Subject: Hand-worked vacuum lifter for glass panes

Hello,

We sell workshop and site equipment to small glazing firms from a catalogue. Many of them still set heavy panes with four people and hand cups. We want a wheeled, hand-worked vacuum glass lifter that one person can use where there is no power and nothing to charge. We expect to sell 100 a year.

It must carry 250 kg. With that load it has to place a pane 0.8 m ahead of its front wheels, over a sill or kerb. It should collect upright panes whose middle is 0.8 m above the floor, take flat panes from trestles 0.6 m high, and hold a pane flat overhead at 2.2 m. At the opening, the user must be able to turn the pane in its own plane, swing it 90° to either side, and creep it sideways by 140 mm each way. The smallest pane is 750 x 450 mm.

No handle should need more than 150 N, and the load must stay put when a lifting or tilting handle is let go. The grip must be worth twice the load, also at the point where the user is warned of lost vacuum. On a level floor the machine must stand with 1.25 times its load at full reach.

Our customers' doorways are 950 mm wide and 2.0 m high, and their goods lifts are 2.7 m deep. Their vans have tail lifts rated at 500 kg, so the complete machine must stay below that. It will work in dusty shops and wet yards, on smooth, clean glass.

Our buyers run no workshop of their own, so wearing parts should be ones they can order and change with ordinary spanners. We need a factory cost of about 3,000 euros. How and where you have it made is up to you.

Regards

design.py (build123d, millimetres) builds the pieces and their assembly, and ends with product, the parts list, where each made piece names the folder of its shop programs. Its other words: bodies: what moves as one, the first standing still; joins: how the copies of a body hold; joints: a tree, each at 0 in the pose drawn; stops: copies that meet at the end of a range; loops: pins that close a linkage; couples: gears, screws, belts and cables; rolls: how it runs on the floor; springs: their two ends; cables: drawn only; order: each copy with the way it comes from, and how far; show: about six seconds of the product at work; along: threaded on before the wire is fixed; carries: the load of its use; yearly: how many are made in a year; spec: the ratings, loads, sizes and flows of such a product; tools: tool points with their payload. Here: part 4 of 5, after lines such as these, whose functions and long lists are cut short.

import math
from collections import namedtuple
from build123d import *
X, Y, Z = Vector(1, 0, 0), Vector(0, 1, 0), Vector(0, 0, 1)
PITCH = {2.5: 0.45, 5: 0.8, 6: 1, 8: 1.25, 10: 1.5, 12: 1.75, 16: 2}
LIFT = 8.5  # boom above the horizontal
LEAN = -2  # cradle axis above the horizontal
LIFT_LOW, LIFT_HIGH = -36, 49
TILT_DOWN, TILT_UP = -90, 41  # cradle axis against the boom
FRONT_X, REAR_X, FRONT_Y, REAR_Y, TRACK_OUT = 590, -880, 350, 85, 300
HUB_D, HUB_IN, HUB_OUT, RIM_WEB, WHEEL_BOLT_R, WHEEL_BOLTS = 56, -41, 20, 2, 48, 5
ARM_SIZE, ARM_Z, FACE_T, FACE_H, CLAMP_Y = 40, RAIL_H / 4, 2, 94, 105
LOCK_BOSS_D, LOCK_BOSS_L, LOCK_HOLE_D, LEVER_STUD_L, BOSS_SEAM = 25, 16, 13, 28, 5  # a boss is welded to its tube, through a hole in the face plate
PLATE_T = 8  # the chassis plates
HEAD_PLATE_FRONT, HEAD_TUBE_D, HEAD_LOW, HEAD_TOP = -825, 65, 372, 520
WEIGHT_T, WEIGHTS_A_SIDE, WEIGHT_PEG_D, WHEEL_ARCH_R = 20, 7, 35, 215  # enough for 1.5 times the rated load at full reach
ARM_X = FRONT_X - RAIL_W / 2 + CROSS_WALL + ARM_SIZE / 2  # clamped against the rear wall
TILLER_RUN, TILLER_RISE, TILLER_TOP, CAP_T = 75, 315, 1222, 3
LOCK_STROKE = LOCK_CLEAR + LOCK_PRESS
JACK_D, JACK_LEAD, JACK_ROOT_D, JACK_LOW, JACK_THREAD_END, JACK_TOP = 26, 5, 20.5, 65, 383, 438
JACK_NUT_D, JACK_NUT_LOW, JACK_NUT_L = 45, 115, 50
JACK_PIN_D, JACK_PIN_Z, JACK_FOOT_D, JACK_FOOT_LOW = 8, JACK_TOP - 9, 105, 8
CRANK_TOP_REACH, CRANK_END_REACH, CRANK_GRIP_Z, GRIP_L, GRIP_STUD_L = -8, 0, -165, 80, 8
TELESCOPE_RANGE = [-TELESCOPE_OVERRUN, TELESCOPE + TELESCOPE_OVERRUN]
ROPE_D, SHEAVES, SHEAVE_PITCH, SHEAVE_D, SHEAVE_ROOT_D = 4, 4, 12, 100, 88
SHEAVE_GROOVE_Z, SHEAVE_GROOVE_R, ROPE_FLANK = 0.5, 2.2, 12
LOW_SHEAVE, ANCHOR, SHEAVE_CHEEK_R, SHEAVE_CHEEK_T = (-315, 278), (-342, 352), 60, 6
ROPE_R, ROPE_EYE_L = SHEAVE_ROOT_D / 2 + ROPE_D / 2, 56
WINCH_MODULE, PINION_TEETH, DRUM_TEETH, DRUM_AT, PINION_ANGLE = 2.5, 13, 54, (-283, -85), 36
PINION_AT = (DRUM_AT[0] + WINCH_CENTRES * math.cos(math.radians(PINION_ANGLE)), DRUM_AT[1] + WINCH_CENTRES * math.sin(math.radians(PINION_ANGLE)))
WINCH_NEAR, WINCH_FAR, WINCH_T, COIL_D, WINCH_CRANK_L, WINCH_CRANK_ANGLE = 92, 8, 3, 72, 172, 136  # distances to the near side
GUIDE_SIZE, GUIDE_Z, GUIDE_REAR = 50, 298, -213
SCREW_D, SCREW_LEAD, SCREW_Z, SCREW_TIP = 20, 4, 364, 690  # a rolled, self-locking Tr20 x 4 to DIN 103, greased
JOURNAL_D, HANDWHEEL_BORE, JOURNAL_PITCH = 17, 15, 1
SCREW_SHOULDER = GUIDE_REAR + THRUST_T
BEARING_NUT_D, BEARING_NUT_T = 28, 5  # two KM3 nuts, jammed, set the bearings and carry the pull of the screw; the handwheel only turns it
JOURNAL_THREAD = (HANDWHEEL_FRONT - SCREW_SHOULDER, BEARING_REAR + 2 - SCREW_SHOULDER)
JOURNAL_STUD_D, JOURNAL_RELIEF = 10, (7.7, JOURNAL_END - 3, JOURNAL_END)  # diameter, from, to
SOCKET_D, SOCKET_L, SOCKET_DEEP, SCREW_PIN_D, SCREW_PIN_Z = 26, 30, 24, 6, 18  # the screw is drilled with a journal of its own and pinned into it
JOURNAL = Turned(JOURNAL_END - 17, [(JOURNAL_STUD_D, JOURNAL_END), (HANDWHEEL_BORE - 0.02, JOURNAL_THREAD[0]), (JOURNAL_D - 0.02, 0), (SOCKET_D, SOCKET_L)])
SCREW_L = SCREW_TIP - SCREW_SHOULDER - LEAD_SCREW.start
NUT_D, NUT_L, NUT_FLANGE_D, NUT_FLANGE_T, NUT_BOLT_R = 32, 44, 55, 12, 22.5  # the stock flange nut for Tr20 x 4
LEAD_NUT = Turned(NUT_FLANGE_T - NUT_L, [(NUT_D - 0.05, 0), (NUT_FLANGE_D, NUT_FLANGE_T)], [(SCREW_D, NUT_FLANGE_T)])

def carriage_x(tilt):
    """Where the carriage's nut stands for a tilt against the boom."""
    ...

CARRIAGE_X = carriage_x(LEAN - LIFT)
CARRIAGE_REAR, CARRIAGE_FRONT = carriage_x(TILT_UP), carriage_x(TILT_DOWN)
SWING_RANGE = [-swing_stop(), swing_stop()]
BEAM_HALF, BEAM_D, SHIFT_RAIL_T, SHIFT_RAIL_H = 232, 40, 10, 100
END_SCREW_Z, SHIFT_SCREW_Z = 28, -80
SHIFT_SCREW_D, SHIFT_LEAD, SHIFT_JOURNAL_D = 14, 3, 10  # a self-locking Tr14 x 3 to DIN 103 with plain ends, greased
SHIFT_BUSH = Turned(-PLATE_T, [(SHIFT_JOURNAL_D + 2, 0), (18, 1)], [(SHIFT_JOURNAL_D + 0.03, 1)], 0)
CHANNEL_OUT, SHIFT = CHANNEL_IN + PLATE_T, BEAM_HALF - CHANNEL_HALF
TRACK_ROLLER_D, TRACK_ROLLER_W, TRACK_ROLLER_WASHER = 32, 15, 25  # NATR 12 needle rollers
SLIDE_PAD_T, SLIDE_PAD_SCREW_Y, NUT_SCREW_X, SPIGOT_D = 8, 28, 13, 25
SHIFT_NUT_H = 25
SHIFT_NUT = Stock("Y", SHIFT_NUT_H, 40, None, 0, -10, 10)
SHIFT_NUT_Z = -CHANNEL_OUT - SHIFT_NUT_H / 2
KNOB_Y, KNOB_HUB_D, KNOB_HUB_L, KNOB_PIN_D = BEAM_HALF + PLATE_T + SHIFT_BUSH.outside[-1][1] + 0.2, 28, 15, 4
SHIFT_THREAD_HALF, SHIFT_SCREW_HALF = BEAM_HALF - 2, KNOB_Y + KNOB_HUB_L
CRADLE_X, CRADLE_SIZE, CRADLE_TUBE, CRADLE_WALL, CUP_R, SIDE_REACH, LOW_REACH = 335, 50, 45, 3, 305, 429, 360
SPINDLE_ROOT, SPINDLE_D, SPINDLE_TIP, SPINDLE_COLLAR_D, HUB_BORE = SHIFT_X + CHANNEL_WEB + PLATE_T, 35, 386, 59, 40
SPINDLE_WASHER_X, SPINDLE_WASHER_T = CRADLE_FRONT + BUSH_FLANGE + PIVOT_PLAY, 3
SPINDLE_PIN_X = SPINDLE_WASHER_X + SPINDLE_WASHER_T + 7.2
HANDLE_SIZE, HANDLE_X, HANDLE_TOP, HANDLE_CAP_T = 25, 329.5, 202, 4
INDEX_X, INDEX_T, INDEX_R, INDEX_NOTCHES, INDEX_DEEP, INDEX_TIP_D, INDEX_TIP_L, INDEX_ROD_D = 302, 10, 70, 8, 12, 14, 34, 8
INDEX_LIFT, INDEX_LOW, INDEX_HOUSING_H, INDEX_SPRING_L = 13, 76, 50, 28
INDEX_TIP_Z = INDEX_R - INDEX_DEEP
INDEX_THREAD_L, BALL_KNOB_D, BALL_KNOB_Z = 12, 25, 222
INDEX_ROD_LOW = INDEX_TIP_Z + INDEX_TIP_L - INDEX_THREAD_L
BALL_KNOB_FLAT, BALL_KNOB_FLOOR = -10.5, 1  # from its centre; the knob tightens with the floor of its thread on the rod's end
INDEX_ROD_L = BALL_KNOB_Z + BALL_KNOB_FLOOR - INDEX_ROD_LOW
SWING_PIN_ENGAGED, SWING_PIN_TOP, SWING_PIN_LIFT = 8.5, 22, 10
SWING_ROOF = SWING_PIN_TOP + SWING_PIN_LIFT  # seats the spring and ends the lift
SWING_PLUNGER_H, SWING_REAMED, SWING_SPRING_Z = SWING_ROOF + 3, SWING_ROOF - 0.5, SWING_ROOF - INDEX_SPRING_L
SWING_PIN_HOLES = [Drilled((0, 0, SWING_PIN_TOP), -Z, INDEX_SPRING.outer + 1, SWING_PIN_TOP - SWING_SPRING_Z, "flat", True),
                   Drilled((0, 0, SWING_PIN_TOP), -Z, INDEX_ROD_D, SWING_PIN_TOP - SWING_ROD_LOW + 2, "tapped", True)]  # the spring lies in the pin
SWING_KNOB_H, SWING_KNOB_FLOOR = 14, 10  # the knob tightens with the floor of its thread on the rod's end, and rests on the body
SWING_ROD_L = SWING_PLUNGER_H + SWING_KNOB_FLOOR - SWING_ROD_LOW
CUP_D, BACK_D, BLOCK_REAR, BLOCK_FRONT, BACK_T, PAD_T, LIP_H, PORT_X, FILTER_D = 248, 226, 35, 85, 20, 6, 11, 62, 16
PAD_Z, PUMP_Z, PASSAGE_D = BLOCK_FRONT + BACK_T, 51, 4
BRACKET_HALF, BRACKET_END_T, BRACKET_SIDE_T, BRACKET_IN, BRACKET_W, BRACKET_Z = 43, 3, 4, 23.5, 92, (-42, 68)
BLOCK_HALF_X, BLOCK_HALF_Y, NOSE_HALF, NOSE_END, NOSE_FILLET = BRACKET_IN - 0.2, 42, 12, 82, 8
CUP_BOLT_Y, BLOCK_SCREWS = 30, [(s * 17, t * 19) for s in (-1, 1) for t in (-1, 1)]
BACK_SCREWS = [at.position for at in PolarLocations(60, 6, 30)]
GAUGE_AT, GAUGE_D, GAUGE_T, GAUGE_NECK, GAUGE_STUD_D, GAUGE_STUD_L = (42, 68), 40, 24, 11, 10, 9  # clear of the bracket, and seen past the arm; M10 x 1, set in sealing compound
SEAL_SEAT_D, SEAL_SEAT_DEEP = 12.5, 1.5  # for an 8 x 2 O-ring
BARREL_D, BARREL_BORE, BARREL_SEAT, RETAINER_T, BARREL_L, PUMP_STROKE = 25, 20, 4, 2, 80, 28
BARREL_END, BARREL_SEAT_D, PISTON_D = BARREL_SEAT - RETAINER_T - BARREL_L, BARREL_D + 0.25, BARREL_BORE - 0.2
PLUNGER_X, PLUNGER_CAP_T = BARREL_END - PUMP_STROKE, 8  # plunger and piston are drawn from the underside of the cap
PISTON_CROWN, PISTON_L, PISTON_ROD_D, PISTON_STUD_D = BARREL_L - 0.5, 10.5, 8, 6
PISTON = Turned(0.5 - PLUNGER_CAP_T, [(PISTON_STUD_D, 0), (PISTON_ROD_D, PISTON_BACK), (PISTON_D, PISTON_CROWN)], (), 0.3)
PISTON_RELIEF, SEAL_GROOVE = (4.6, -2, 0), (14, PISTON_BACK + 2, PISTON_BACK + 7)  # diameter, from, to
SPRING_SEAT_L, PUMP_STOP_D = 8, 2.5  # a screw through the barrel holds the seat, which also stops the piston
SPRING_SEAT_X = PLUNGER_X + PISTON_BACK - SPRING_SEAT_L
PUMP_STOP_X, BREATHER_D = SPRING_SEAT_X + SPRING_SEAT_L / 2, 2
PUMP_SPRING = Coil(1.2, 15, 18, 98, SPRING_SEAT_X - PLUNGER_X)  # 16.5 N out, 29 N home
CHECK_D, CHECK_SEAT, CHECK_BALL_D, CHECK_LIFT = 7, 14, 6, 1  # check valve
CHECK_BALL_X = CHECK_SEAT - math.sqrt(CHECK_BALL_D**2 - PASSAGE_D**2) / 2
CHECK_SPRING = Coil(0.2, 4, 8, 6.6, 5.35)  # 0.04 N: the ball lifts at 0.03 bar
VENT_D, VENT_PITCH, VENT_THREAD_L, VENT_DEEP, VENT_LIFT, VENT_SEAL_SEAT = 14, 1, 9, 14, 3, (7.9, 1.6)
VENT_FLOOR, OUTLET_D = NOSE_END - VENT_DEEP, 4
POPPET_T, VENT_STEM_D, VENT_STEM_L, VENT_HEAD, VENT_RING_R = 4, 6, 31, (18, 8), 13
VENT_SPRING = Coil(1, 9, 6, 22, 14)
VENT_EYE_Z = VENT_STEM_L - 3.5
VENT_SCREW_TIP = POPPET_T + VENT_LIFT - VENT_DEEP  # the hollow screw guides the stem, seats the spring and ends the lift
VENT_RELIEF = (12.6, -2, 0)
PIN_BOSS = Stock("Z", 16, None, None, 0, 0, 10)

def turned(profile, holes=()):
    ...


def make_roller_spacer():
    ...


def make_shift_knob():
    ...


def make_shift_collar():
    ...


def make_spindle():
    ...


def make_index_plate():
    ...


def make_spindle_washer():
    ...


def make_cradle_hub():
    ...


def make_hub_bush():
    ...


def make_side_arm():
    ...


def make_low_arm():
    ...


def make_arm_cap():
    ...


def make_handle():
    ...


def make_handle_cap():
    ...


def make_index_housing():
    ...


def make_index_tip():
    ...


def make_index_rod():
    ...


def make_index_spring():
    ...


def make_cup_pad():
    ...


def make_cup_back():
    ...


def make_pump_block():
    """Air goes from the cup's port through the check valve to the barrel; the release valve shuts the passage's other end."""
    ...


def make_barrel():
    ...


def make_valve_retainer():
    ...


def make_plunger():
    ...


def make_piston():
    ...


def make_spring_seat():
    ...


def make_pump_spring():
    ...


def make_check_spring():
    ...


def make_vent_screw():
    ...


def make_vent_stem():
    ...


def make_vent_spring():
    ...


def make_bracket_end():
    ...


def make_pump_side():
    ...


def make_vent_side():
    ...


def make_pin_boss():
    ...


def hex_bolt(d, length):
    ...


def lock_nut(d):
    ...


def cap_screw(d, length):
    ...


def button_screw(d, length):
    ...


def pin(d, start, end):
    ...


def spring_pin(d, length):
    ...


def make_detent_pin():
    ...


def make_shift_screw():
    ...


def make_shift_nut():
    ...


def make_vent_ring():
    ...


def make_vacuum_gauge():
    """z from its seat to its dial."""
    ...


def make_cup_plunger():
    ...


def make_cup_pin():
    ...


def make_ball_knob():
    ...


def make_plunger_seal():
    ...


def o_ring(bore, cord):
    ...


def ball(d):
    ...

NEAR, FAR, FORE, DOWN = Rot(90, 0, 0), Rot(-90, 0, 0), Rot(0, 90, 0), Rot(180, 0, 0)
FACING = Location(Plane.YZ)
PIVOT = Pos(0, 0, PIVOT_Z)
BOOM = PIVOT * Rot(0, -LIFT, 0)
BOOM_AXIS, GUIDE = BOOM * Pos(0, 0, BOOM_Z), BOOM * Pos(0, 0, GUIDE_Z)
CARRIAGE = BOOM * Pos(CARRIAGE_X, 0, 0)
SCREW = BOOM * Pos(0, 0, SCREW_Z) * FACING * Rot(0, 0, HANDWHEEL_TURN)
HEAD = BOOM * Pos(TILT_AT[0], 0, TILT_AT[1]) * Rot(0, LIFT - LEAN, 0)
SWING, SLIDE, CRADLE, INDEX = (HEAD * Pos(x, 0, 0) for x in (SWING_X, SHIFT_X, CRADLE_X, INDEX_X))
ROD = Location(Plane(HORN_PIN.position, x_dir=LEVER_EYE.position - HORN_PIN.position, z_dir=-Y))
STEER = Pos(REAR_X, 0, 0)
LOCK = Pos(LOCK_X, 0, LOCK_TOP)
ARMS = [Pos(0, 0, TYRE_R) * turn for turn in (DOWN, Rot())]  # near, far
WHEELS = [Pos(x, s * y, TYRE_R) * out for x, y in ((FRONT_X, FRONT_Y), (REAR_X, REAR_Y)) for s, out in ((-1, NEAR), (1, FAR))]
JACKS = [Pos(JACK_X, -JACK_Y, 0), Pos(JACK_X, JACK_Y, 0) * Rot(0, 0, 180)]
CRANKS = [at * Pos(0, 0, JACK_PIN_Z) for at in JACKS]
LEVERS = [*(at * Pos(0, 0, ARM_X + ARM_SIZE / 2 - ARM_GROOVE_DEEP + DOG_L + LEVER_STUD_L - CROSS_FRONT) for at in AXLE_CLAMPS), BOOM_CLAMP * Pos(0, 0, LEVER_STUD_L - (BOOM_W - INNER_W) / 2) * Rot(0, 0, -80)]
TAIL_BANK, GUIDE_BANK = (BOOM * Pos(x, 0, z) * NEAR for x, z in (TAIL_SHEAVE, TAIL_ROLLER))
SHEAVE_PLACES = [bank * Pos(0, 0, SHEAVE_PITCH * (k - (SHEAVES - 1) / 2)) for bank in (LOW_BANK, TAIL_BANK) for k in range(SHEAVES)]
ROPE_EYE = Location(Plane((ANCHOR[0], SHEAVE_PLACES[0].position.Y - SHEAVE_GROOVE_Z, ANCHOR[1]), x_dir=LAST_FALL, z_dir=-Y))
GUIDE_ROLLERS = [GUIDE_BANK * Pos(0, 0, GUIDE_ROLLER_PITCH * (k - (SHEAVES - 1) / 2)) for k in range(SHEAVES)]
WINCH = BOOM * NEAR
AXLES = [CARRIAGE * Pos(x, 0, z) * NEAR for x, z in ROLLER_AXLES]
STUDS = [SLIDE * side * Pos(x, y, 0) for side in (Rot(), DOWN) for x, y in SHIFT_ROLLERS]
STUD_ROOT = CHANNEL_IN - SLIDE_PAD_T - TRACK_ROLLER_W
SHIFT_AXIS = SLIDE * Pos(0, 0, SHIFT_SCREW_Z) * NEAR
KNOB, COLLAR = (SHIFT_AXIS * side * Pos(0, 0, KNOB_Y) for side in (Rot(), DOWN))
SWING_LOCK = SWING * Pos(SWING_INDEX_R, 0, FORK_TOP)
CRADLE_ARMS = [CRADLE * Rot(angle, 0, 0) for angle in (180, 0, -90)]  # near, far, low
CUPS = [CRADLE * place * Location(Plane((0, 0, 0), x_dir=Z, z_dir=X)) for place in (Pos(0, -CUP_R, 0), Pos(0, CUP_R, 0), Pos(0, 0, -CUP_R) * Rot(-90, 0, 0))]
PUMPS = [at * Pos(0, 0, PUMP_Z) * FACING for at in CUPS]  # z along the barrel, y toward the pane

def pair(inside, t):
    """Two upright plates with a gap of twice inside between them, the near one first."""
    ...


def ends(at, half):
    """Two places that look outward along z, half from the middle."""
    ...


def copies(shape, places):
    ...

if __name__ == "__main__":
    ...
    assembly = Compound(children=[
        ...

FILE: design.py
        *copies(make_roller_spacer(), [at * Pos(0, 0, STUD_ROOT + TRACK_ROLLER_W) for at in STUDS]),  # Roller spacer
        *copies(hex_bolt(12, 50), [at * Pos(0, 0, STUD_ROOT) * DOWN for at in STUDS]),  # Roller bolt
        *copies(lock_nut(12), [at * Pos(0, 0, CHANNEL_OUT) for at in STUDS]),  # Roller nut
        SLIDE * Pos(0, 0, SHIFT_NUT_Z) * make_shift_nut(),  # Shift nut-1
        *copies(cap_screw(6, 35), [SLIDE * Pos(s * NUT_SCREW_X, 0, -CHANNEL_OUT - SHIFT_NUT_H) * DOWN for s in (-1, 1)]),  # Shift nut screw
        *copies(turned(SHIFT_BUSH), ends(SHIFT_AXIS, BEAM_HALF + PLATE_T)),  # Shift bush
        SHIFT_AXIS * make_shift_screw(),  # Shift screw-1
        KNOB * make_shift_knob(),  # Shift knob-1
        COLLAR * make_shift_collar(),  # Shift collar-1
        *copies(spring_pin(KNOB_PIN_D, KNOB_HUB_D), [at * Pos(-KNOB_HUB_D / 2, 0, KNOB_HUB_L / 2) * FORE for at in (KNOB, COLLAR)]),  # Knob pin

        HEAD * FORE * make_spindle(),  # Spindle-1
        INDEX * Pos(-INDEX_T / 2, 0, 0) * FORE * make_index_plate(),  # Index plate-1
        HEAD * Pos(SPINDLE_WASHER_X, 0, 0) * FORE * make_spindle_washer(),  # Spindle washer-1
        HEAD * Pos(SPINDLE_PIN_X, 0, SPINDLE_D / 2) * Rot(0, 0, -90) * make_detent_pin(),  # Detent pin-1
        CRADLE * FORE * make_cradle_hub(),  # Cradle hub-1
        *copies(make_hub_bush(), ends(CRADLE * FORE, CRADLE_SIZE / 2)),  # Hub bush
        *copies(make_side_arm(), CRADLE_ARMS[:2]),  # Side arm
        CRADLE_ARMS[2] * make_low_arm(),  # Low arm-1
        *copies(make_arm_cap(), [at * Pos(0, reach - CAP_T, 0) * FAR for at, reach in zip(CRADLE_ARMS, (SIDE_REACH, SIDE_REACH, LOW_REACH))]),  # Arm cap
        HEAD * Pos(HANDLE_X, 0, 0) * make_handle(),  # Handle-1
        INDEX * Pos(0, 0, HANDLE_TOP) * make_handle_cap(),  # Handle cap-1
        INDEX * Pos(0, 0, INDEX_LOW) * make_index_housing(),  # Index housing-1
        INDEX * Pos(0, 0, INDEX_TIP_Z) * make_index_tip(),  # Index tip-1
        INDEX * Pos(0, 0, INDEX_ROD_LOW) * make_index_rod(),  # Index rod-1
        INDEX * Pos(0, 0, INDEX_TIP_Z + INDEX_TIP_L) * make_index_spring(),  # Index spring-1
        INDEX * Pos(0, 0, BALL_KNOB_Z) * make_ball_knob(),  # Ball knob-1

        *copies(make_bracket_end(), [at * end for at in CUPS for end in pair(BRACKET_HALF, BRACKET_END_T)]),  # Bracket end
        *copies(make_pump_side(), [at * Pos(-BRACKET_IN - BRACKET_SIDE_T, 0, 0) * FACING for at in CUPS]),  # Pump side
        *copies(make_vent_side(), [at * Pos(BRACKET_IN, 0, 0) * FACING for at in CUPS]),  # Vent side
        *copies(make_pin_boss(), [at * Pos(BRACKET_IN, 0, 0) * FACING for at in CUPS]),  # Pin boss
        *copies(make_cup_plunger(), [at * Pos(BRACKET_IN + PIN_BOSS.end, 0, 0) * FACING for at in CUPS]),  # Cup plunger
        *copies(make_cup_pin(), [at * Pos(BRACKET_IN + PIN_BOSS.end, 0, 0) * FACING for at in CUPS]),  # Cup pin
        *copies(hex_bolt(8, 65), [at * Pos(s * CUP_BOLT_Y, 0, BRACKET_IN + BRACKET_SIDE_T) for at in PUMPS for s in (-1, 1)]),  # Cup bolt
        *copies(lock_nut(8), [at * Pos(s * CUP_BOLT_Y, 0, -BRACKET_IN - BRACKET_SIDE_T) * DOWN for at in PUMPS for s in (-1, 1)]),  # Cup nut
        *copies(make_pump_block(), CUPS),  # Pump block
        *copies(cap_screw(6, 60), [at * Pos(x, y, BLOCK_REAR) * DOWN for at in CUPS for x, y in BLOCK_SCREWS]),  # Block screw
        *copies(make_cup_back(), [at * Pos(0, 0, BLOCK_FRONT) for at in CUPS]),  # Cup back
        *copies(button_screw(5, 8), [at * Pos(hole + Z * BLOCK_FRONT) * DOWN for at in CUPS for hole in BACK_SCREWS]),  # Back screw
        *copies(make_cup_pad(), [at * Pos(0, 0, PAD_Z) for at in CUPS]),  # Cup pad
        *copies(make_vacuum_gauge(), [at * Pos(*GAUGE_AT, BLOCK_FRONT) * DOWN for at in CUPS]),  # Vacuum gauge
        *copies(pin(FILTER_D, 0, PAD_T), [at * Pos(PORT_X, 0, PAD_Z) for at in CUPS]),  # Filter
        *copies(o_ring(8, 2), [at * Pos(PORT_X, 0, BLOCK_FRONT - SEAL_SEAT_DEEP / 2) for at in CUPS]),  # Port seal
        *copies(make_barrel(), [at * Pos(0, 0, BARREL_END) * Rot(0, 0, -90) for at in PUMPS]),  # Barrel
        *copies(make_valve_retainer(), [at * Pos(0, 0, BARREL_SEAT - RETAINER_T) for at in PUMPS]),  # Valve retainer
        *copies(ball(CHECK_BALL_D), [at * Pos(0, 0, CHECK_BALL_X) for at in PUMPS]),  # Check ball
        *copies(make_check_spring(), [at * Pos(0, 0, BARREL_SEAT) for at in PUMPS]),  # Check spring
        *copies(make_plunger(), [at * Pos(0, 0, PLUNGER_X) for at in PUMPS]),  # Plunger
        *copies(make_piston(), [at * Pos(0, 0, PLUNGER_X) for at in PUMPS]),  # Piston
        *copies(make_spring_seat(), [at * Pos(0, 0, SPRING_SEAT_X) for at in PUMPS]),  # Spring seat
        *copies(make_plunger_seal(), [at * Pos(0, 0, PLUNGER_X + SEAL_GROOVE[1] + 0.25) for at in PUMPS]),  # Plunger seal
        *copies(make_pump_spring(), [at * Pos(0, 0, PLUNGER_X) for at in PUMPS]),  # Pump spring
        *copies(cap_screw(PUMP_STOP_D, 5), [at * Pos(0, -BARREL_D / 2, PUMP_STOP_X) * NEAR for at in PUMPS]),  # Pump stop
        *copies(make_vent_screw(), [at * Pos(0, 0, NOSE_END) for at in PUMPS]),  # Vent screw
        *copies(o_ring(4, 2), [at * Pos(0, 0, VENT_FLOOR - VENT_SEAL_SEAT[1] / 2) for at in PUMPS]),  # Vent seal
        *copies(make_vent_stem(), [at * Pos(0, 0, VENT_FLOOR) for at in PUMPS]),  # Vent stem
        *copies(make_vent_spring(), [at * Pos(0, 0, VENT_FLOOR + POPPET_T) for at in PUMPS]),  # Vent spring
        *copies(make_vent_ring(), [at * Pos(0, 0, VENT_FLOOR + VENT_EYE_Z) for at in PUMPS]),  # Vent ring
    ])


# ======== The product

BLUE, WHITE, BLACK, ZINC, BRASS, BRONZE = "#3a92d2 paint", "#eeeeee paint", "black paint", "zinc steel", "brass", "bronze"
S235, S355, S690, FREE_CUTTING, ALUMINIUM = "mild steel S235", "structural steel S355", "structural steel S690", "free-cutting steel 11SMnPb30", "aluminium 6061-T6"
MADE = {
    (S355, BLUE): ["Rail", "Cross tube", "Cross member", "Post", "Mast", "Outer boom", "Boom lug", "Tail plate", "Neck plate", "Foot cheek", "Top cheek", "Mast stop", "Near carriage plate",
                   "Far carriage plate", "Rear plate"],
    (S235, BLUE): ["Face plate", "Deck", "Foot plate", "Heel plate", "Mast sleeve", "Mast gusset", "Head plate", "Head tube", "Peg", "Sheave cheek", "Jack nut", "Boom boss", "Mouth strap", "Top strap",
                   "Bottom strap", "Lock boss", "Winch plate", "Push rod", "Rod eye", "Rope guard", "Boom pin keeper"],
    (S355, WHITE): ["Steering stem", "Lever cheek", "Lever foot", "Lever step", "Lever horn", "Lever gusset"],
    (S235, WHITE): ["Counterweight", "Steering pin", "Lock bracket", "Lock plate", "Tiller block", "Tiller", "Tiller cap", "Tiller loop", "Tilt ring", "Knuckle floor", "Swing boss", "Lever lug", "Lever cap",
                    "Tilt pin keeper"],
    (S355, ZINC): ["Axle arm", "Arm plate", "Stub axle", "Rear axle", "Inner boom", "Nose plate", "Nose post", "Guide bar", "Fork back", "Shift beam", "Shift rail", "Shift channel", "Spindle",
                   "Index plate", "Cradle hub", "Side arm", "Low arm", "Handle", "Screw block", "Carriage stop", "Nut trunnion"],
    (S235, ZINC): ["End washer", "Stop link", "Jack crank", "Tilt boss", "Near beam end", "Far beam end", "Spindle washer", "Arm cap", "Handle cap", "Index housing", "Index rod", "Wheel hub", "Sheave", "Swing rod"],
    (FREE_CUTTING, ZINC): ["Axle spacer", "Stem spacer", "Hub spacer", "Head spacer", "Shim", "Side spacer", "Roller spacer", "Shift knob", "Shift collar", "Jack screw"],
    ("steel C45", ZINC): ["Boom pin", "Tilt pin", "Swing sleeve", "Bank sleeve", "Carriage sleeve", "Eye sleeve", "Carriage roller", "Screw journal", "Index tip"],
    (S690, WHITE): ["Swing plate"],
    (S690, ZINC): ["Fork plate", "Swing plunger"],  # the plunger's body is turned from 40 mm plate
    ("alloy steel 42CrMo4", ZINC): ["Swing pin"],  # turned from bar as sold, quenched and tempered to about 30 HRC
    (S235, BLACK): ["Bracket end", "Pump side", "Vent side", "Pin boss"],
    ("phosphor bronze", BRONZE): ["Pivot bush", "Hub bush", "Slide pad"],
    ("brass C360", BRASS): ["Guide roller", "Barrel", "Plunger", "Piston", "Spring seat", "Vent screw", "Vent stem"],
    ("brass C260", BRASS): ["Valve retainer"],
    ("acetal (POM)", "black plastic"): ["Wear pad", "Side pad"],
    (ALUMINIUM, BLACK): ["Cup back", "Rating plate"],
    (ALUMINIUM, "aluminium"): ["Pump block"],
    ("rubber EPDM", "#2c2c2e rubber"): ["Cup pad"],
    ("spring steel", "steel"): ["Index spring", "Pump spring"],
    ("stainless steel 304", "stainless steel"): ["Check spring", "Vent spring"],
}
# Plain nuts, and screws in tapped holes, are set with thread-locking compound, which is left off the joins
STANDARD = {
    "ISO4017 M8x12": ["Wheel bolt"], "ISO4017 M8x25": ["Lock bolt"], "ISO4017 M8x65": ["Cup bolt"], "ISO4017 M10x30": ["Winch bolt"], "ISO4017 M12x20": ["Set bolt"], "ISO4017 M12x25": ["End screw"],
    "ISO4017 M12x50": ["Roller bolt"], "ISO4017 M12x70": ["Lever bolt", "Stop bolt"], "ISO4017 M12x80": ["Bank bolt"], "ISO4017 M12x90": ["Carriage bolt"],
    "ISO4017 M12x100": ["Mast bolt"], "ISO4017 M16x130": ["Swing bolt"],
    "ISO7040 M8": ["Lock bolt nut", "Cup nut"], "ISO7040 M10": ["Winch nut", "Handwheel nut"],
    "ISO7040 M12": ["Mast nut", "Bank nut", "Carriage nut", "Lever nut", "Roller nut"], "ISO7040 M16": ["Pivot nut"],
    "ISO4035 M12": ["Set nut"], "ISO4032 M6": ["Grip nut"], "ISO7089 M10": ["Handwheel washer"], "ISO7380 M5x8": ["Back screw"], "DIN6799 6": ["Crank clip"],
    "ISO4762 M2.5x5": ["Pump stop"], "ISO4762 M5x14": ["Slide pad screw"], "ISO4762 M6x25": ["Lead nut screw"], "ISO4762 M6x35": ["Shift nut screw"], "ISO4762 M6x60": ["Block screw"],
    "ISO10642 M5x12": ["Pad screw"], "ISO10642 M6x20": ["Beam end screw"], "ORING 8x2": ["Port seal"], "ORING 4x2": ["Vent seal"],
    "BEARING 6005": ["Wheel bearing inner", "Wheel bearing outer"], "BEARING 6205": ["Steering bearing inner", "Steering bearing outer"],
    "BEARING 6003": ["Sheave bearing inner", "Sheave bearing outer"],
}


def thread(male, d, start, end, pitch=None):
    start, end = ((0, 0, at) if isinstance(at, (int, float)) else at for at in (start, end))
    return {"male": male, "d": d, "pitch": pitch or PITCH[d], "from": list(start), "to": list(end)}


def bought(name, finish, material, grams, *threads):
    return {"bought": name, "finish": finish, "material": material, "grams": grams, **({"threads": list(threads)} if threads else {})}


FINE_PITCH = {"Pin boss": 1}
WHEEL_UNIT, WINCH_UNIT = "industrial pneumatic wheel 4.10/3.50-6, 10-ply, 475 kg at walking pace", "hand winch with automatic load brake, 360 kg, 4.15:1, with 13 m of 4 mm 7x19 wire rope"
LEVER_UNIT, LOCK_UNIT, ROLLER_UNIT = "adjustable clamping lever M12x32 with dog point", "pedal floor lock (floor brake) with toggle, return spring and sprung pad, for a mounting height of 182", "needle track roller bearing NATR 12 X, 12x32x15, cylindrical"
THRUST_UNIT, CUP_PIN_UNIT = "thrust ball bearing 51103", "ring-pull index plunger M10x1, pin 6"
pieces = {name: {"folder": name.lower().replace(" ", "_"), "material": material, "finish": finish} for (material, finish), names in MADE.items() for name in names}
pieces["Tilt pin keeper"]["folder"] = pieces["Boom pin keeper"]["folder"] = "pin_keeper"
pieces |= {name: {"bought": size} for size, names in STANDARD.items() for name in names}
pieces |= {
    "Tyre": bought(WHEEL_UNIT, "#2a2828 rubber", "rubber NR", 2400),
    "Rim": bought(WHEEL_UNIT, WHITE, "steel DC01", 1100),
    "Hub cap": bought("snap-on polyethylene hub cap 62 x 28, for a hub of 56", "black plastic", "LDPE", 29),
    "Floor lock": bought(LOCK_UNIT, ZINC, S235, 1300),
    "Floor lock foot": bought(LOCK_UNIT, ZINC, S235, 1100),
    "Lever stud": bought(LEVER_UNIT, ZINC, "steel C45", 48, thread(True, 12, 0, -LEVER_STUD_L)),
    "Lever handle": bought(LEVER_UNIT, BLACK, "zinc", 85),
    "Ring pin": bought("ring pin 10 x 88", ZINC, "steel C45", 64),
    "Detent pin": bought("ring pin 10 x 88 with ball detent", ZINC, "steel C45", 64),
    "Jack foot": bought("swivel levelling foot 105, M12 stud", ZINC, S235, 1100, thread(True, 12, JACK_LOW - JACK_FOOT_LOW, JACK_LOW - JACK_FOOT_LOW + 17)),
    "Crank grip": bought("revolving grip 25 x 80, M6 stud", "black plastic", "bakelite", 55, thread(True, 6, 0, -GRIP_STUD_L)),
    "Crank pin": bought("grooved clevis pin 8 x 36", ZINC, "steel C45", 16),
    "Tiller key": bought("parallel key DIN 6885 A 8x7x40", "steel", "steel C45", 17),
    "Guide bar plug": bought("square tube plug 50 x 50, wall 4", "black plastic", "LDPE", 11),
    "Lever plug": bought("square tube plug 40 x 40, wall 3", "black plastic", "LDPE", 7),
    "Handwheel key": bought("parallel key DIN 6885 A 5x5x25", "steel", "steel C45", 4.7),
    "Screw pin": bought("slotted spring pin ISO 8752 6x26", "blackened steel", "spring steel", 3.6),
    "Winch frame": bought(WINCH_UNIT, BLACK, S235, 1270),
    "Winch drum": bought(WINCH_UNIT, BLACK, S235, 1500),
    "Winch coil": bought(WINCH_UNIT, ZINC, "steel C45", 500),
    "Winch crank": bought(WINCH_UNIT, BLACK, S235, 900),
    "Rope eye": bought("thimble eye with swaged ferrule for 4 mm wire rope", ZINC, S235, 50),
    "Wrapped bush": bought("wrapped plain bush 17x19x15, PTFE-lined", BRONZE, "phosphor bronze", 7),
    "Shift roller inner": bought(ROLLER_UNIT, "steel", "bearing steel 100Cr6", 37),
    "Shift roller outer": bought(ROLLER_UNIT, "steel", "bearing steel 100Cr6", 29),
    "Journal bush": bought("wrapped plain bush 17x19x20, PTFE-lined", BRONZE, "phosphor bronze", 9),
    "Shift bush": bought("flanged wrapped plain bush 10x12x9, PTFE-lined", BRONZE, "phosphor bronze", 3.5),
    "Knob pin": bought("slotted spring pin ISO 8752 4x28", "blackened steel", "spring steel", 1.7),
    "Bearing nut": bought("bearing lock nut KM3, M17x1", "steel", "steel C45", 13, thread(False, JOURNAL_D, 0, BEARING_NUT_T, JOURNAL_PITCH)),
    "Lead screw": bought(f"rolled trapezoidal lead screw Tr20x4, DIN 103, {SCREW_L} long", "steel", "steel C45", 1780, thread(True, SCREW_D, SOCKET_L, SCREW_TIP - SCREW_SHOULDER, SCREW_LEAD)),
    "Lead nut": bought("bronze flange nut Tr20x4, 32 x 44, flange 55", BRONZE, "phosphor bronze", 340, thread(False, SCREW_D, LEAD_NUT.start, NUT_FLANGE_T, SCREW_LEAD)),

    "Shift screw": bought("rolled trapezoidal lead screw Tr14x3, DIN 103, both ends stepped to 10", "steel", "steel C45", 470, thread(True, SHIFT_SCREW_D, -SHIFT_THREAD_HALF, SHIFT_THREAD_HALF, SHIFT_LEAD)),
    "Shift nut": bought("bronze nut block Tr14x3, 40 x 25 x 20, two fixing holes", BRONZE, "phosphor bronze", 135,
                        thread(False, SHIFT_SCREW_D, *((0, y, SHIFT_SCREW_Z - SHIFT_NUT_Z) for y in (SHIFT_NUT.start, SHIFT_NUT.end)), SHIFT_LEAD)),
    "Vent ring": bought("split ring 26, wire 1.6", ZINC, "spring steel", 1.5),
    "Thrust housing washer": bought(THRUST_UNIT, "steel", "bearing steel 100Cr6", 12),
    "Thrust shaft washer": bought(THRUST_UNIT, "steel", "bearing steel 100Cr6", 13),
    "Handwheel": bought("three-spoke handwheel 320 with revolving grip, bore 15 with keyway", "black plastic", "bakelite", 1300),
    "Swing knob": bought("mushroom knob 25 x 14, M8", "black plastic", "bakelite", 6, thread(False, INDEX_ROD_D, 0, SWING_KNOB_FLOOR)),
    "Cup plunger": bought(CUP_PIN_UNIT, "blackened steel", S235, 20, thread(True, 10, 0, -PIN_BOSS.end, FINE_PITCH["Pin boss"])),
    "Cup pin": bought(CUP_PIN_UNIT, ZINC, "steel C45", 9),
    "Ball knob": bought("ball knob DIN 319, 25, M8", "black plastic", "bakelite", 11, thread(False, INDEX_ROD_D, BALL_KNOB_FLAT, BALL_KNOB_FLOOR)),
    "Filter": bought("porous polyethylene filter disc 16 x 6", "white plastic", "HDPE", 1),
    "Vacuum gauge": bought("vacuum gauge 40, -1 to 0 bar, marked red below 0.7 bar of vacuum, centre back connection M10x1", BLACK, S235, 80, thread(True, GAUGE_STUD_D, 0, -GAUGE_STUD_L, 1)),
    "Check ball": bought("valve ball 6, NBR", "black rubber", "rubber NBR", 0.14),
    "Plunger seal": bought("U-cup piston seal 14 x 20 x 4.5, NBR", "black rubber", "rubber NBR", 1),
}
for name, planned in {
    "Screw journal": [thread(True, JOURNAL_D, *JOURNAL_THREAD, JOURNAL_PITCH), thread(True, JOURNAL_STUD_D, JOURNAL.start, JOURNAL_RELIEF[1])],
    "Index rod": [thread(True, INDEX_ROD_D, 0, INDEX_THREAD_L), thread(True, INDEX_ROD_D, INDEX_ROD_L - INDEX_THREAD_L, INDEX_ROD_L)], "Index tip": [thread(False, INDEX_ROD_D, INDEX_TIP_L, INDEX_TIP_L - 14)],
    "Swing rod": [thread(True, INDEX_ROD_D, 0, INDEX_THREAD_L), thread(True, INDEX_ROD_D, SWING_ROD_L - INDEX_THREAD_L, SWING_ROD_L)],
    "Swing pin": [thread(False, INDEX_ROD_D, SWING_SPRING_Z, SWING_PIN_TOP - SWING_PIN_HOLES[1].depth)],
    "Piston": [thread(True, PISTON_STUD_D, PISTON.start, PISTON_RELIEF[1])], "Plunger": [thread(False, PISTON_STUD_D, -PLUNGER_CAP_T, 0)],
    "Vent screw": [thread(True, VENT_D, VENT_SCREW_TIP, VENT_RELIEF[1], VENT_PITCH)], "Pump block": [thread(False, VENT_D, (NOSE_END, 0, PUMP_Z), (NOSE_END - VENT_THREAD_L, 0, PUMP_Z), VENT_PITCH)],
}.items():
    pieces[name]["threads"] = planned


def named(*parts):
    """Copies' names: "Rail" is Rail-1, ("Rail", 2) is Rail-2, and ("Rail", 1, 2) runs from the one to the other."""
    spans = [(part, 1) if isinstance(part, str) else part for part in parts]
    return [f"{span[0]}-{k}" for span in spans for k in range(span[1], span[-1] + 1)]


def share(name, k, each):
    """The k-th lot of that many copies."""
    return name, (k - 1) * each + 1, k * each


def join(how, base, *others):
    return [[other, *named(base), how] for other in named(*others)]


def toward(at, way=Z):
    """A direction of the frame at, in the product's frame."""
    return (at * Pos(way)).position - at.position


def point(at, *place):
    return list((at * Pos(*place)).position)


def hinge(name, on, moves, at, **more):
    return {"name": name, "type": "hinge", "on": on, "moves": moves, "at": point(at), "axis": list(toward(at)), **more}


def slide(name, on, moves, at, span, **more):
    return hinge(name, on, moves, at, range=span, **more) | {"type": "slide"}


def screw(name, on, moves, at, span, pitch, **more):
    return hinge(name, on, moves, at, range=span, pitch=pitch, **more) | {"type": "screw"}


def stop(joint, at, *between):
    return {"joint": joint, "at": at, "between": named(*between)}


def put(way, travel, *parts, **more):
    return {"put": named(*parts), "from": list(way), "travel": travel, **more}


def fit(way, travel, *groups, **more):
    return {"put": ["@" + name for name in groups], "from": list(way), "travel": travel, **more}


def group(name, first, *steps):
    return {"group": name, "steps": [{"put": [first] if str(first).startswith("@") else named(first)}, *steps]}


def bearing(name, k):
    return (name + " inner", k), (name + " outer", k)


ALONG, ABOVE, AHEAD, UPRIGHT = toward(BOOM, X), toward(BOOM), toward(HEAD, X), toward(HEAD)
SIDES, WHEEL_NAMES, CUP_NAMES = {1: "near", 2: "far"}, {1: "near front wheel", 2: "far front wheel", 3: "near rear wheel", 4: "far rear wheel"}, {1: "near", 2: "far", 3: "low"}
WHEEL_CARRIERS = {1: "near axle arm", 2: "far axle arm", 3: "steering", 4: "steering"}
CLAMP_NAMES = {1: "near track clamp", 2: "far track clamp", 3: "telescope lock"}
CARRIAGE_RANGE = [CARRIAGE_REAR - CARRIAGE_X, CARRIAGE_FRONT - CARRIAGE_X]
CLAMP_SLACK, LOCK_OUT, JACK_DOWN, JACK_UP = 180, 1080, 40, JACK_NUT_LOW - JACK_LOW
CLAMP_OFF = 14 * 360  # here a clamping lever leaves its thread
COIL_R, COIL_Y = COIL_D / 2 + ROPE_D / 2, -45
ROPE_A_RADIAN = 4420  # rope that eight falls and the winch line take in for a radian of lift; it runs from 3250 to 4510 over the range
LIFT_RANGE, CRANK_FOLD = [LIFT_LOW - LIFT, LIFT_HIGH - LIFT], [-0.6, 196]


def winch_turn(lift):
    """The winch crank's angle that raises the boom by so many degrees."""
    return -lift * ROPE_A_RADIAN / COIL_R * DRUM_TEETH / PINION_TEETH


def wheel_turn(tilt):
    """The handwheel's angle for a tilt against the boom."""
    return -360 * (carriage_x(tilt) - CARRIAGE_X) / SCREW_LEAD


bodies = {
    "chassis": named(("Rail", 1, 2)),
    "steering": named("Steering stem", "Steering pin", ("Steering bearing inner", 1, 2), "Head spacer", ("Hub spacer", 3, 4), "Rear axle", ("Axle spacer", 1, 2), "Stem spacer", ("Lock bracket", 1, 2), "Lock plate", "Floor lock",
                      ("Lock bolt", 1, 4), ("Lock bolt nut", 1, 4), "Tiller key", "Tiller block", "Tiller", "Tiller cap", ("Tiller loop", 1, 2), ("Wheel bearing inner", 5, 8), ("End washer", 3, 5), ("End screw", 3, 5)),
    "floor lock foot": named("Floor lock foot"),
    "boom": named("Outer boom", ("Boom lug", 1, 2), "Boom boss", ("Pivot bush", 1, 2), ("Tail plate", 1, 2), ("Rope guard", 2), ("Mouth strap", 1, 2), "Top strap", "Bottom strap", ("Lock boss", 3, 4), "Stop bolt", "Winch plate",
                  "Rating plate", ("Wear pad", 1, 4), "Winch frame", ("Winch bolt", 1, 3), ("Winch nut", 1, 3), ("Sheave bearing inner", 5, 8), ("Shim", 6, 10), ("Bank sleeve", 3, 4), ("Bank bolt", 3, 4), ("Bank nut", 3, 4)),
    "winch drum": named("Winch drum", "Winch coil"),
    "winch crank": named("Winch crank"),
    "rope eye": named("Rope eye"),
    "inner boom": named("Inner boom", "Stop link", ("Wear pad", 5, 8), ("Nose plate", 1, 2), "Nose post", "Guide bar", "Guide bar plug", ("Carriage stop", 1, 2), "Tilt boss", ("Pivot bush", 3, 4),
                        "Screw block", "Journal bush", ("Thrust housing washer", 1, 2)),
    "handwheel": named("Lead screw", "Screw journal", "Screw pin", ("Thrust shaft washer", 1, 2), ("Bearing nut", 1, 2), "Handwheel key", "Handwheel", "Handwheel washer", "Handwheel nut"),
    "carriage": named("Near carriage plate", "Far carriage plate", "Nut trunnion", "Lead nut", ("Lead nut screw", 1, 4), ("Side pad", 1, 4), ("Pad screw", 1, 8), ("Side spacer", 1, 2), ("Carriage sleeve", 1, 5),
                      ("Carriage bolt", 1, 5), ("Carriage nut", 1, 5)),
    "push rod": named("Push rod", ("Rod eye", 1, 2), ("Wrapped bush", 9, 12)),
    "tilt lever": named("Tilt pin", "Tilt pin keeper", ("End washer", 7), ("End screw", 7), ("Lever cheek", 1, 2), "Tilt ring", "Swing plate", "Knuckle floor", "Swing boss", ("Pivot bush", 5, 6), "Lever foot", "Lever step",
                        "Lever horn", ("Lever gusset", 1, 2), ("Lever lug", 1, 2), "Lever cap", "Lever plug", "Eye sleeve", "Lever bolt", "Lever nut"),
    "swing fork": named("Swing sleeve", "Swing bolt", "Pivot nut", ("Fork plate", 1, 2), "Fork back", "Swing plunger", "Shift beam", "Shift rail", "Near beam end", "Far beam end", ("Beam end screw", 1, 4),
                        ("Shift bush", 1, 2), ("Index spring", 2)),
    "swing pin": named("Swing pin", "Swing rod", "Swing knob"),
    "shift knob": named("Shift screw", "Shift knob", "Shift collar", ("Knob pin", 1, 2)),
    "shift slide": named("Shift channel", ("Slide pad", 1, 2), ("Slide pad screw", 1, 4), ("Shift roller inner", 1, 8), ("Roller spacer", 1, 8), ("Roller bolt", 1, 8), ("Roller nut", 1, 8), "Shift nut",
                         ("Shift nut screw", 1, 2), "Spindle", "Index plate", "Spindle washer", "Detent pin"),
    "cradle": named("Cradle hub", ("Hub bush", 1, 2), ("Side arm", 1, 2), "Low arm", ("Arm cap", 1, 3), "Handle", "Handle cap", "Index housing", "Index spring", ("Bracket end", 1, 6), ("Cup bolt", 1, 6),
                    ("Cup nut", 1, 6), ("Block screw", 1, 12), ("Back screw", 1, 3 * len(BACK_SCREWS)),
                    *((name, 1, 3) for name in ("Pump side", "Vent side", "Pin boss", "Cup plunger", "Cup pin", "Pump block", "Cup back", "Cup pad", "Vacuum gauge", "Filter", "Port seal", "Barrel", "Valve retainer",
                                                "Check spring", "Pump spring", "Spring seat", "Pump stop", "Vent seal", "Vent screw", "Vent spring"))),
    "index rod": named("Index tip", "Index rod", "Ball knob"),
}
joints = [
    hinge("steer", "chassis", "steering", STEER * Pos(0, 0, HEAD_LOW), range=[-90, 90]),
    slide("floor lock", "steering", "floor lock foot", LOCK, [-LOCK_STROKE, 0], holds_by=named("Floor lock", "Floor lock foot")),
    hinge("lift", "chassis", "boom", PIVOT * NEAR, range=LIFT_RANGE),
    hinge("winch drum", "boom", "winch drum", WINCH * Pos(*DRUM_AT, -COIL_Y)),
    hinge("winch crank", "boom", "winch crank", WINCH * Pos(*PINION_AT, -COIL_Y), range=[winch_turn(lift) for lift in LIFT_RANGE[::-1]], holds_by=named("Winch frame", "Winch crank")),
    hinge("rope eye", "chassis", "rope eye", ROPE_EYE, slack=True),
    slide("telescope", "boom", "inner boom", BOOM_AXIS * FORE, TELESCOPE_RANGE, after={"telescope lock": LOCK_OUT}, holds_by=named(("Lever stud", 3), "Inner boom")),
    hinge("handwheel", "inner boom", "handwheel", SCREW * Pos(0, 0, GUIDE_REAR), range=[-360 * x / SCREW_LEAD for x in CARRIAGE_RANGE[::-1]]),
    slide("carriage", "inner boom", "carriage", CARRIAGE * Pos(0, 0, GUIDE_Z) * FORE, CARRIAGE_RANGE),
    hinge("push rod", "carriage", "push rod", ROD),
    hinge("tilt", "inner boom", "tilt lever", HEAD * NEAR, range=[end - LEAN + LIFT for end in (TILT_DOWN, TILT_UP)]),
    hinge("swing", "tilt lever", "swing fork", SWING, range=SWING_RANGE, after={"swing lock": SWING_PIN_LIFT}, holds_by=named("Swing pin", "Swing plate")),
    slide("swing lock", "swing fork", "swing pin", SWING_LOCK, [0, SWING_PIN_LIFT]),
    hinge("shift knob", "swing fork", "shift knob", KNOB, range=[s * 360 * SHIFT / SHIFT_LEAD for s in (-1, 1)]),
    slide("side shift", "swing fork", "shift slide", SLIDE * NEAR, [-SHIFT, SHIFT]),
    hinge("rotate", "shift slide", "cradle", CRADLE * FORE, after={"index": INDEX_LIFT}, holds_by=named("Index tip", "Index plate")),
    slide("index", "cradle", "index rod", INDEX * Pos(0, 0, INDEX_LOW), [0, INDEX_LIFT]),
]
stops = [
    stop("steer", 90, "Steering pin", "Neck plate"), stop("steer", -90, "Steering pin", ("Neck plate", 2)),
    *(stop("lift", end, "Boom lug", "Mast") for end in LIFT_RANGE),
    *(stop("telescope", end, "Stop bolt", "Stop link") for end in TELESCOPE_RANGE),
    stop("carriage", CARRIAGE_RANGE[0], "Far carriage plate", "Carriage stop"), stop("carriage", CARRIAGE_RANGE[1], "Far carriage plate", ("Carriage stop", 2)),
    *(stop("swing", end, "Fork plate", "Lever foot") for end in SWING_RANGE),
    stop("swing lock", 0, "Swing knob", "Swing plunger"), stop("swing lock", SWING_PIN_LIFT, "Swing pin", "Swing plunger"),
    stop("side shift", SHIFT, "Shift channel", "Near beam end"), stop("side shift", -SHIFT, "Shift channel", "Far beam end"),
    stop("index", 0, "Index tip", "Index plate"), stop("index", INDEX_LIFT, "Index tip", "Index housing"),
]
springs = [{"copy": "Index spring-1", "from": ["index rod", point(INDEX, 0, 0, INDEX_TIP_Z + INDEX_TIP_L)], "to": ["cradle", point(INDEX, 0, 0, INDEX_TIP_Z + INDEX_TIP_L + INDEX_SPRING_L)]},
           {"copy": "Index spring-2", "from": ["swing pin", point(SWING_LOCK, 0, 0, SWING_SPRING_Z)], "to": ["swing fork", point(SWING_LOCK, 0, 0, SWING_ROOF)]}]

# Seams are MIG welds, laid from outside the mast's socket, and dressed flush on the mast and between the cross tubes.
# The front of the lever's foot is welded from under the swing plate only, so that no bead lies in the fork's sweep. Seats that lie under a seam are bored or reamed after welding.
# The upper fork plate is bevelled and welded to the fork back from above only, clear of the swing plate's rim, and dressed flush for the plunger's 5 mm fillet.
# Barrels are set in sealing retaining compound. Cup pads are bonded to their backs.
joins = [
    *(seam for k in SIDES for seam in join("weld", ("Rail", k), ("Cross tube", 1, 2), ("Cross member", 1, 2), "Rear plate", "Deck", "Foot plate", "Mast gusset", ("Jack nut", k))),
    *join("weld", "Cross tube", ("Cross tube", 2), ("Jack nut", 1, 2)), *join("weld", "Face plate", ("Cross tube", 1, 2)),
    *(seam for k in SIDES for seam in join("weld", ("Foot cheek", k), "Cross member", "Deck", "Foot plate", "Heel plate", "Mast gusset")),
    *(seam for k in SIDES for seam in join("weld", ("Neck plate", k), "Post", "Rear plate", "Deck", ("Head plate", 1, 2), ("Peg", 1, 2))),
    *join("weld", "Rear plate", "Post"), *join("weld", "Head tube", ("Head plate", 1, 2)), *join("weld", "Deck", ("Sheave cheek", 1, 2), ("Cross member", 1, 2), "Rear plate", "Post"),
    *join("weld", "Rope guard", ("Sheave cheek", 1, 2)), *join("weld", ("Rope guard", 2), ("Tail plate", 1, 2)),
    *join("weld", ("Top cheek", 2), "Boom pin keeper"), *join("weld", ("Lever cheek", 2), "Tilt pin keeper"), *join("weld", "Lever cheek", "Tilt ring"),
    *join("press", "Head tube", ("Steering bearing outer", 1, 2)),
    *join("weld", "Steering stem", "Steering pin", ("Lock bracket", 1, 2)), *join("weld", "Lock plate", ("Lock bracket", 1, 2)),
    *join("weld", "Tiller", "Tiller block", "Tiller cap", ("Tiller loop", 1, 2)), *join("weld", "Mast", ("Top cheek", 1, 2), ("Mast sleeve", 1, 2), ("Mast stop", 1, 2)),
    *join("weld", "Outer boom", ("Boom lug", 1, 2), ("Tail plate", 1, 2), ("Mouth strap", 1, 2), "Top strap", "Bottom strap", ("Lock boss", 3, 4), "Winch plate"),
    *join("weld", "Boom boss", ("Boom lug", 1, 2)), *join("press", "Boom boss", ("Pivot bush", 1, 2)), *join("glue", "Outer boom", "Rating plate"), *join("press", "Outer boom", ("Wear pad", 1, 4)),
    *(seam for k in SIDES for seam in join("weld", ("Nose plate", k), "Inner boom", "Guide bar", "Tilt boss")),
    *join("weld", "Nose post", "Inner boom", "Guide bar"), *join("weld", "Guide bar", "Screw block", ("Carriage stop", 2)), *join("weld", "Screw block", "Carriage stop"),
    *join("weld", "Inner boom", "Stop link"), *join("press", "Tilt boss", ("Pivot bush", 3, 4)), *join("press", "Inner boom", ("Wear pad", 5, 8)),
    *join("press", "Screw block", "Journal bush"), *join("press", "Screw journal", "Screw pin"), *join("press", "Lead screw", "Screw pin"),
    *join("weld", "Push rod", ("Rod eye", 1, 2)), *join("press", "Rod eye", ("Wrapped bush", 9, 10)), *join("press", ("Rod eye", 2), ("Wrapped bush", 11, 12)),
    *(seam for k in SIDES for seam in join("weld", ("Lever cheek", k), "Swing plate", "Knuckle floor")),
    *(seam for k in SIDES for seam in join("weld", ("Lever gusset", k), "Lever foot", "Lever step", "Lever horn")),
    *join("weld", "Swing boss", "Swing plate", "Knuckle floor"), *join("weld", "Lever foot", "Swing plate", "Knuckle floor", "Lever step"), *join("weld", "Lever horn", "Lever step", ("Lever lug", 1, 2), "Lever cap"),
    *join("press", "Swing boss", ("Pivot bush", 5, 6)), *join("weld", "Fork back", ("Fork plate", 1, 2), "Shift beam"), *join("weld", "Fork plate", "Swing plunger"), *join("weld", "Shift beam", "Shift rail"),
    *join("weld", "Spindle", "Shift channel", "Index plate"), *join("weld", "Cradle hub", ("Side arm", 1, 2), "Low arm", "Handle"), *join("press", "Cradle hub", ("Hub bush", 1, 2)),
    *join("weld", "Side arm", "Arm cap"), *join("weld", ("Side arm", 2), ("Arm cap", 2)), *join("weld", "Low arm", ("Arm cap", 3)), *join("weld", "Handle", "Handle cap", "Index housing"),
    *join("press", "Near beam end", "Shift bush"), *join("press", "Far beam end", ("Shift bush", 2)),
    *join("press", "Shift screw", ("Knob pin", 1, 2)), *join("press", "Shift knob", "Knob pin"), *join("press", "Shift collar", ("Knob pin", 2)),
    *join("snap", "Spindle", "Detent pin"), *join("linked", "Winch drum", "Winch coil"), *join("press", "Guide bar", "Guide bar plug"), *join("press", "Lever step", "Lever plug"),
]

for k, side in SIDES.items():
    bodies[f"{side} axle arm"] = named(("Axle arm", k), ("Arm plate", k), ("Stub axle", k), share("Wheel bearing inner", k, 2), ("Hub spacer", k), ("End washer", k), ("End screw", k))
    bodies[f"{side} jack"] = named(("Jack screw", k), ("Jack foot", k))
    bodies[f"{side} jack crank"] = named(("Jack crank", k), ("Crank grip", k), ("Grip nut", k), ("Crank pin", k), ("Crank clip", k))
    joints += [slide(f"{side} track", "chassis", f"{side} axle arm", ARMS[k - 1] * Pos(ARM_X, 0, ARM_Z) * FAR, [0, TRACK_OUT], after={CLAMP_NAMES[k]: CLAMP_SLACK}, holds_by=named(("Lever stud", k), ("Axle arm", k))),
               screw(f"{side} jack", "chassis", f"{side} jack", JACKS[k - 1] * Pos(0, 0, JACK_NUT_LOW), [360 * z / JACK_LEAD for z in (-JACK_DOWN, JACK_UP)], JACK_LEAD),
               hinge(f"{side} jack crank", f"{side} jack", f"{side} jack crank", CRANKS[k - 1] * FORE, range=CRANK_FOLD, holds_by="hand")]
    stops += [stop(f"{side} track", 0, ("Arm plate", k), ("Cross tube", k)), stop(f"{side} track", TRACK_OUT, ("Lever stud", k), ("Axle arm", k))]
    joins += join("weld", ("Arm plate", k), ("Axle arm", k), ("Stub axle", k)) + join("weld", ("Cross tube", k), ("Lock boss", k)) + join("snap", ("Crank pin", k), ("Crank clip", k))
    joins += join("rests", ("Peg", k), ("Counterweight", 1, 2 * WEIGHTS_A_SIDE)) + join("rests", ("Peg", k), ("Ring pin", k), ("Ring pin", k + 2))
for k, name in CLAMP_NAMES.items():
    bodies[name] = named(("Lever stud", k), ("Lever handle", k))
    joints.append(screw(name, "boom" if k == 3 else "chassis", name, LEVERS[k - 1], [0, CLAMP_OFF], PITCH[12], comes_out=True))
for k, name in WHEEL_NAMES.items():
    bodies[name] = named(("Wheel hub", k), share("Wheel bearing outer", k, 2), ("Rim", k), ("Tyre", k), share("Wheel bolt", k, WHEEL_BOLTS), ("Hub cap", k))
    joints.append(hinge(name, WHEEL_CARRIERS[k], name, WHEELS[k - 1]))
    joins += join("press", ("Wheel hub", k), share("Wheel bearing outer", k, 2)) + join("snap", ("Wheel hub", k), ("Hub cap", k))
for k, at in enumerate(SHEAVE_PLACES, 1):
    bodies[f"sheave {k}"] = named(("Sheave", k), ("Sheave bearing outer", k))
    joints.append(hinge(f"sheave {k}", "chassis" if k <= SHEAVES else "boom", f"sheave {k}", at))
    joins += join("press", ("Sheave", k), ("Sheave bearing outer", k))
for k, at in enumerate(AXLES, 1):
    bodies[f"carriage roller {k}"] = named(("Carriage roller", k), share("Wrapped bush", k, 2))
    joints.append(hinge(f"carriage roller {k}", "carriage", f"carriage roller {k}", at))
    joins += join("press", ("Carriage roller", k), share("Wrapped bush", k, 2))
for label, piece, on, places in (("guide roller", "Guide roller", "boom", GUIDE_ROLLERS), ("shift roller", "Shift roller outer", "shift slide", [at * Pos(0, 0, STUD_ROOT) for at in STUDS])):
    for k, at in enumerate(places, 1):
        bodies[f"{label} {k}"] = named((piece, k))
        joints.append(hinge(f"{label} {k}", on, f"{label} {k}", at))
for k, cup in CUP_NAMES.items():
    pump = PUMPS[k - 1]
    bodies[f"{cup} plunger"] = named(("Plunger", k), ("Piston", k), ("Plunger seal", k))
    bodies[f"{cup} check ball"], bodies[f"{cup} vent"] = named(("Check ball", k)), named(("Vent stem", k), ("Vent ring", k))
    joints += [slide(f"{cup} pump", "cradle", f"{cup} plunger", pump * Pos(0, 0, BARREL_END), [0, PUMP_STROKE]),
               slide(f"{cup} check valve", "cradle", f"{cup} check ball", pump * Pos(0, 0, CHECK_BALL_X), [-CHECK_LIFT, 0], holds_by="load"),
               slide(f"{cup} vent", "cradle", f"{cup} vent", pump * Pos(0, 0, NOSE_END), [0, VENT_LIFT])]
    stops += [stop(f"{cup} pump", 0, ("Piston", k), ("Spring seat", k)), stop(f"{cup} pump", PUMP_STROKE, ("Plunger", k), ("Barrel", k)), stop(f"{cup} check valve", 0, ("Check ball", k), ("Pump block", k)),
              stop(f"{cup} vent", 0, ("Vent stem", k), ("Pump block", k)), stop(f"{cup} vent", VENT_LIFT, ("Vent stem", k), ("Vent screw", k))]
    springs += [{"copy": f"{name}-{k}", "from": [rear, point(pump, 0, 0, z)], "to": [front, point(pump, 0, 0, z + spring.fitted)]}
                for name, spring, z, rear, front in (("Pump spring", PUMP_SPRING, PLUNGER_X, f"{cup} plunger", "cradle"), ("Check spring", CHECK_SPRING, BARREL_SEAT, "cradle", f"{cup} check ball"),
                                                     ("Vent spring", VENT_SPRING, VENT_FLOOR + POPPET_T, f"{cup} vent", "cradle"))]
    joins += [*join("weld", ("Pump side", k), share("Bracket end", k, 2)), *join("weld", ("Vent side", k), share("Bracket end", k, 2), ("Pin boss", k)),
              *join("glue", ("Cup back", k), ("Cup pad", k)), *join("press", ("Cup pad", k), ("Filter", k)), *join("glue", ("Pump block", k), ("Barrel", k)), *join("linked", ("Vent stem", k), ("Vent ring", k))]


def rope():
    """From the drum down to the low bank, four times up and over the tail bank, and down to its eye."""
    low, high = Vector(LOW_SHEAVE[0], 0, LOW_SHEAVE[1]), TAIL_BANK.position
    down = (low - high).normalized()
    front = Y.cross(down) * -1

    def wrap(body, centre, y, angles):
        return [[body, list(centre + Y * y + (front * math.cos(a) + down * math.sin(a)) * ROPE_R)] for a in map(math.radians, angles)]

    drum = Vector(point(BOOM, DRUM_AT[0], COIL_Y, DRUM_AT[1]))
    through = [[body, list(drum + (X * COIL_R).rotate(Axis.Y, angle))] for body, angle in (("winch drum", -30), ("boom", 0))]
    for k, at in enumerate(SHEAVE_PLACES[SHEAVES - 1::-1]):
        y = at.position.Y - SHEAVE_GROOVE_Z
        through += wrap("chassis", low, y, (0 if k else 18, 45, 90, 135, 180)) + wrap("boom", high, y, (180, 225, 270, 315, 360))
    return through + [["rope eye", point(ROPE_EYE, ROPE_EYE_L, 0, 0)]]


def bank(name, sleeve, first, shim):
    """Shims and sheaves are stacked in turn on a sleeve."""
    stack = (step for k in range(SHEAVES) for step in (fit(-Y, 55, f"sheave {first + k}"), put(-Y, 55, ("Shim", shim + k + 1))))
    return group(name, ("Bank sleeve", sleeve), put(-Y, 55, ("Shim", shim)), *stack)


def bank_bolt(k):
    return put(-Y, 85, ("Bank bolt", k)), put(Y, 25, ("Bank nut", k))


def wheel(k):
    out = toward(WHEELS[k - 1])
    return [fit(out, 75, f"hub {k}"), put(out, 10, ("End washer", k)), put(out, 30, ("End screw", k)), put(out, 100, ("Rim", k), ("Tyre", k)),
            put(out, 45, share("Wheel bolt", k, WHEEL_BOLTS)), put(out, 35, ("Hub cap", k))]


def cup(k):
    face, vent = toward(CUPS[k - 1]), toward(PUMPS[k - 1])
    arm = toward(CUPS[k - 1], Y)
    return [
        group(f"plunger {k}", ("Piston", k), put(vent, 15, ("Plunger seal", k)), put(-vent, 80, ("Spring seat", k)), put(-vent, 75, ("Pump spring", k)), put(-vent, 45, ("Plunger", k))),
        group(f"pump {k}", ("Pump block", k), put(-vent, 50, ("Check ball", k)), put(-vent, 45, ("Check spring", k)), put(-vent, 35, ("Valve retainer", k)), put(-vent, 35, ("Barrel", k)),
              fit(-vent, 60, f"plunger {k}"), put(-face, 10, ("Pump stop", k)), put(vent, 20, ("Vent seal", k)), put(vent, 20, ("Vent stem", k)), put(vent, 30, ("Vent spring", k)), put(vent, 30, ("Vent screw", k)),
              {"put": named(("Vent ring", k)), "in_place": "threaded"}, put(face, 10, ("Port seal", k)), put(face, 20, ("Cup back", k)), put(-face, 65, share("Block screw", k, 4)),
              put(-face, 60, share("Back screw", k, len(BACK_SCREWS))), put(-face, 15, ("Vacuum gauge", k)), put(face, 20, ("Cup pad", k)), put(face, 15, ("Filter", k))),
        group(f"cup {k}", ("Pump side", k), put(arm, 10, ("Bracket end", 2 * k)), put(vent, 30, ("Vent side", k)), put(vent, 15, ("Pin boss", k)), put(-arm, 10, ("Bracket end", 2 * k - 1)),
              fit(face, 40, f"pump {k}"), put(vent, 75, share("Cup bolt", k, 2)), put(-vent, 15, share("Cup nut", k, 2))),
    ]
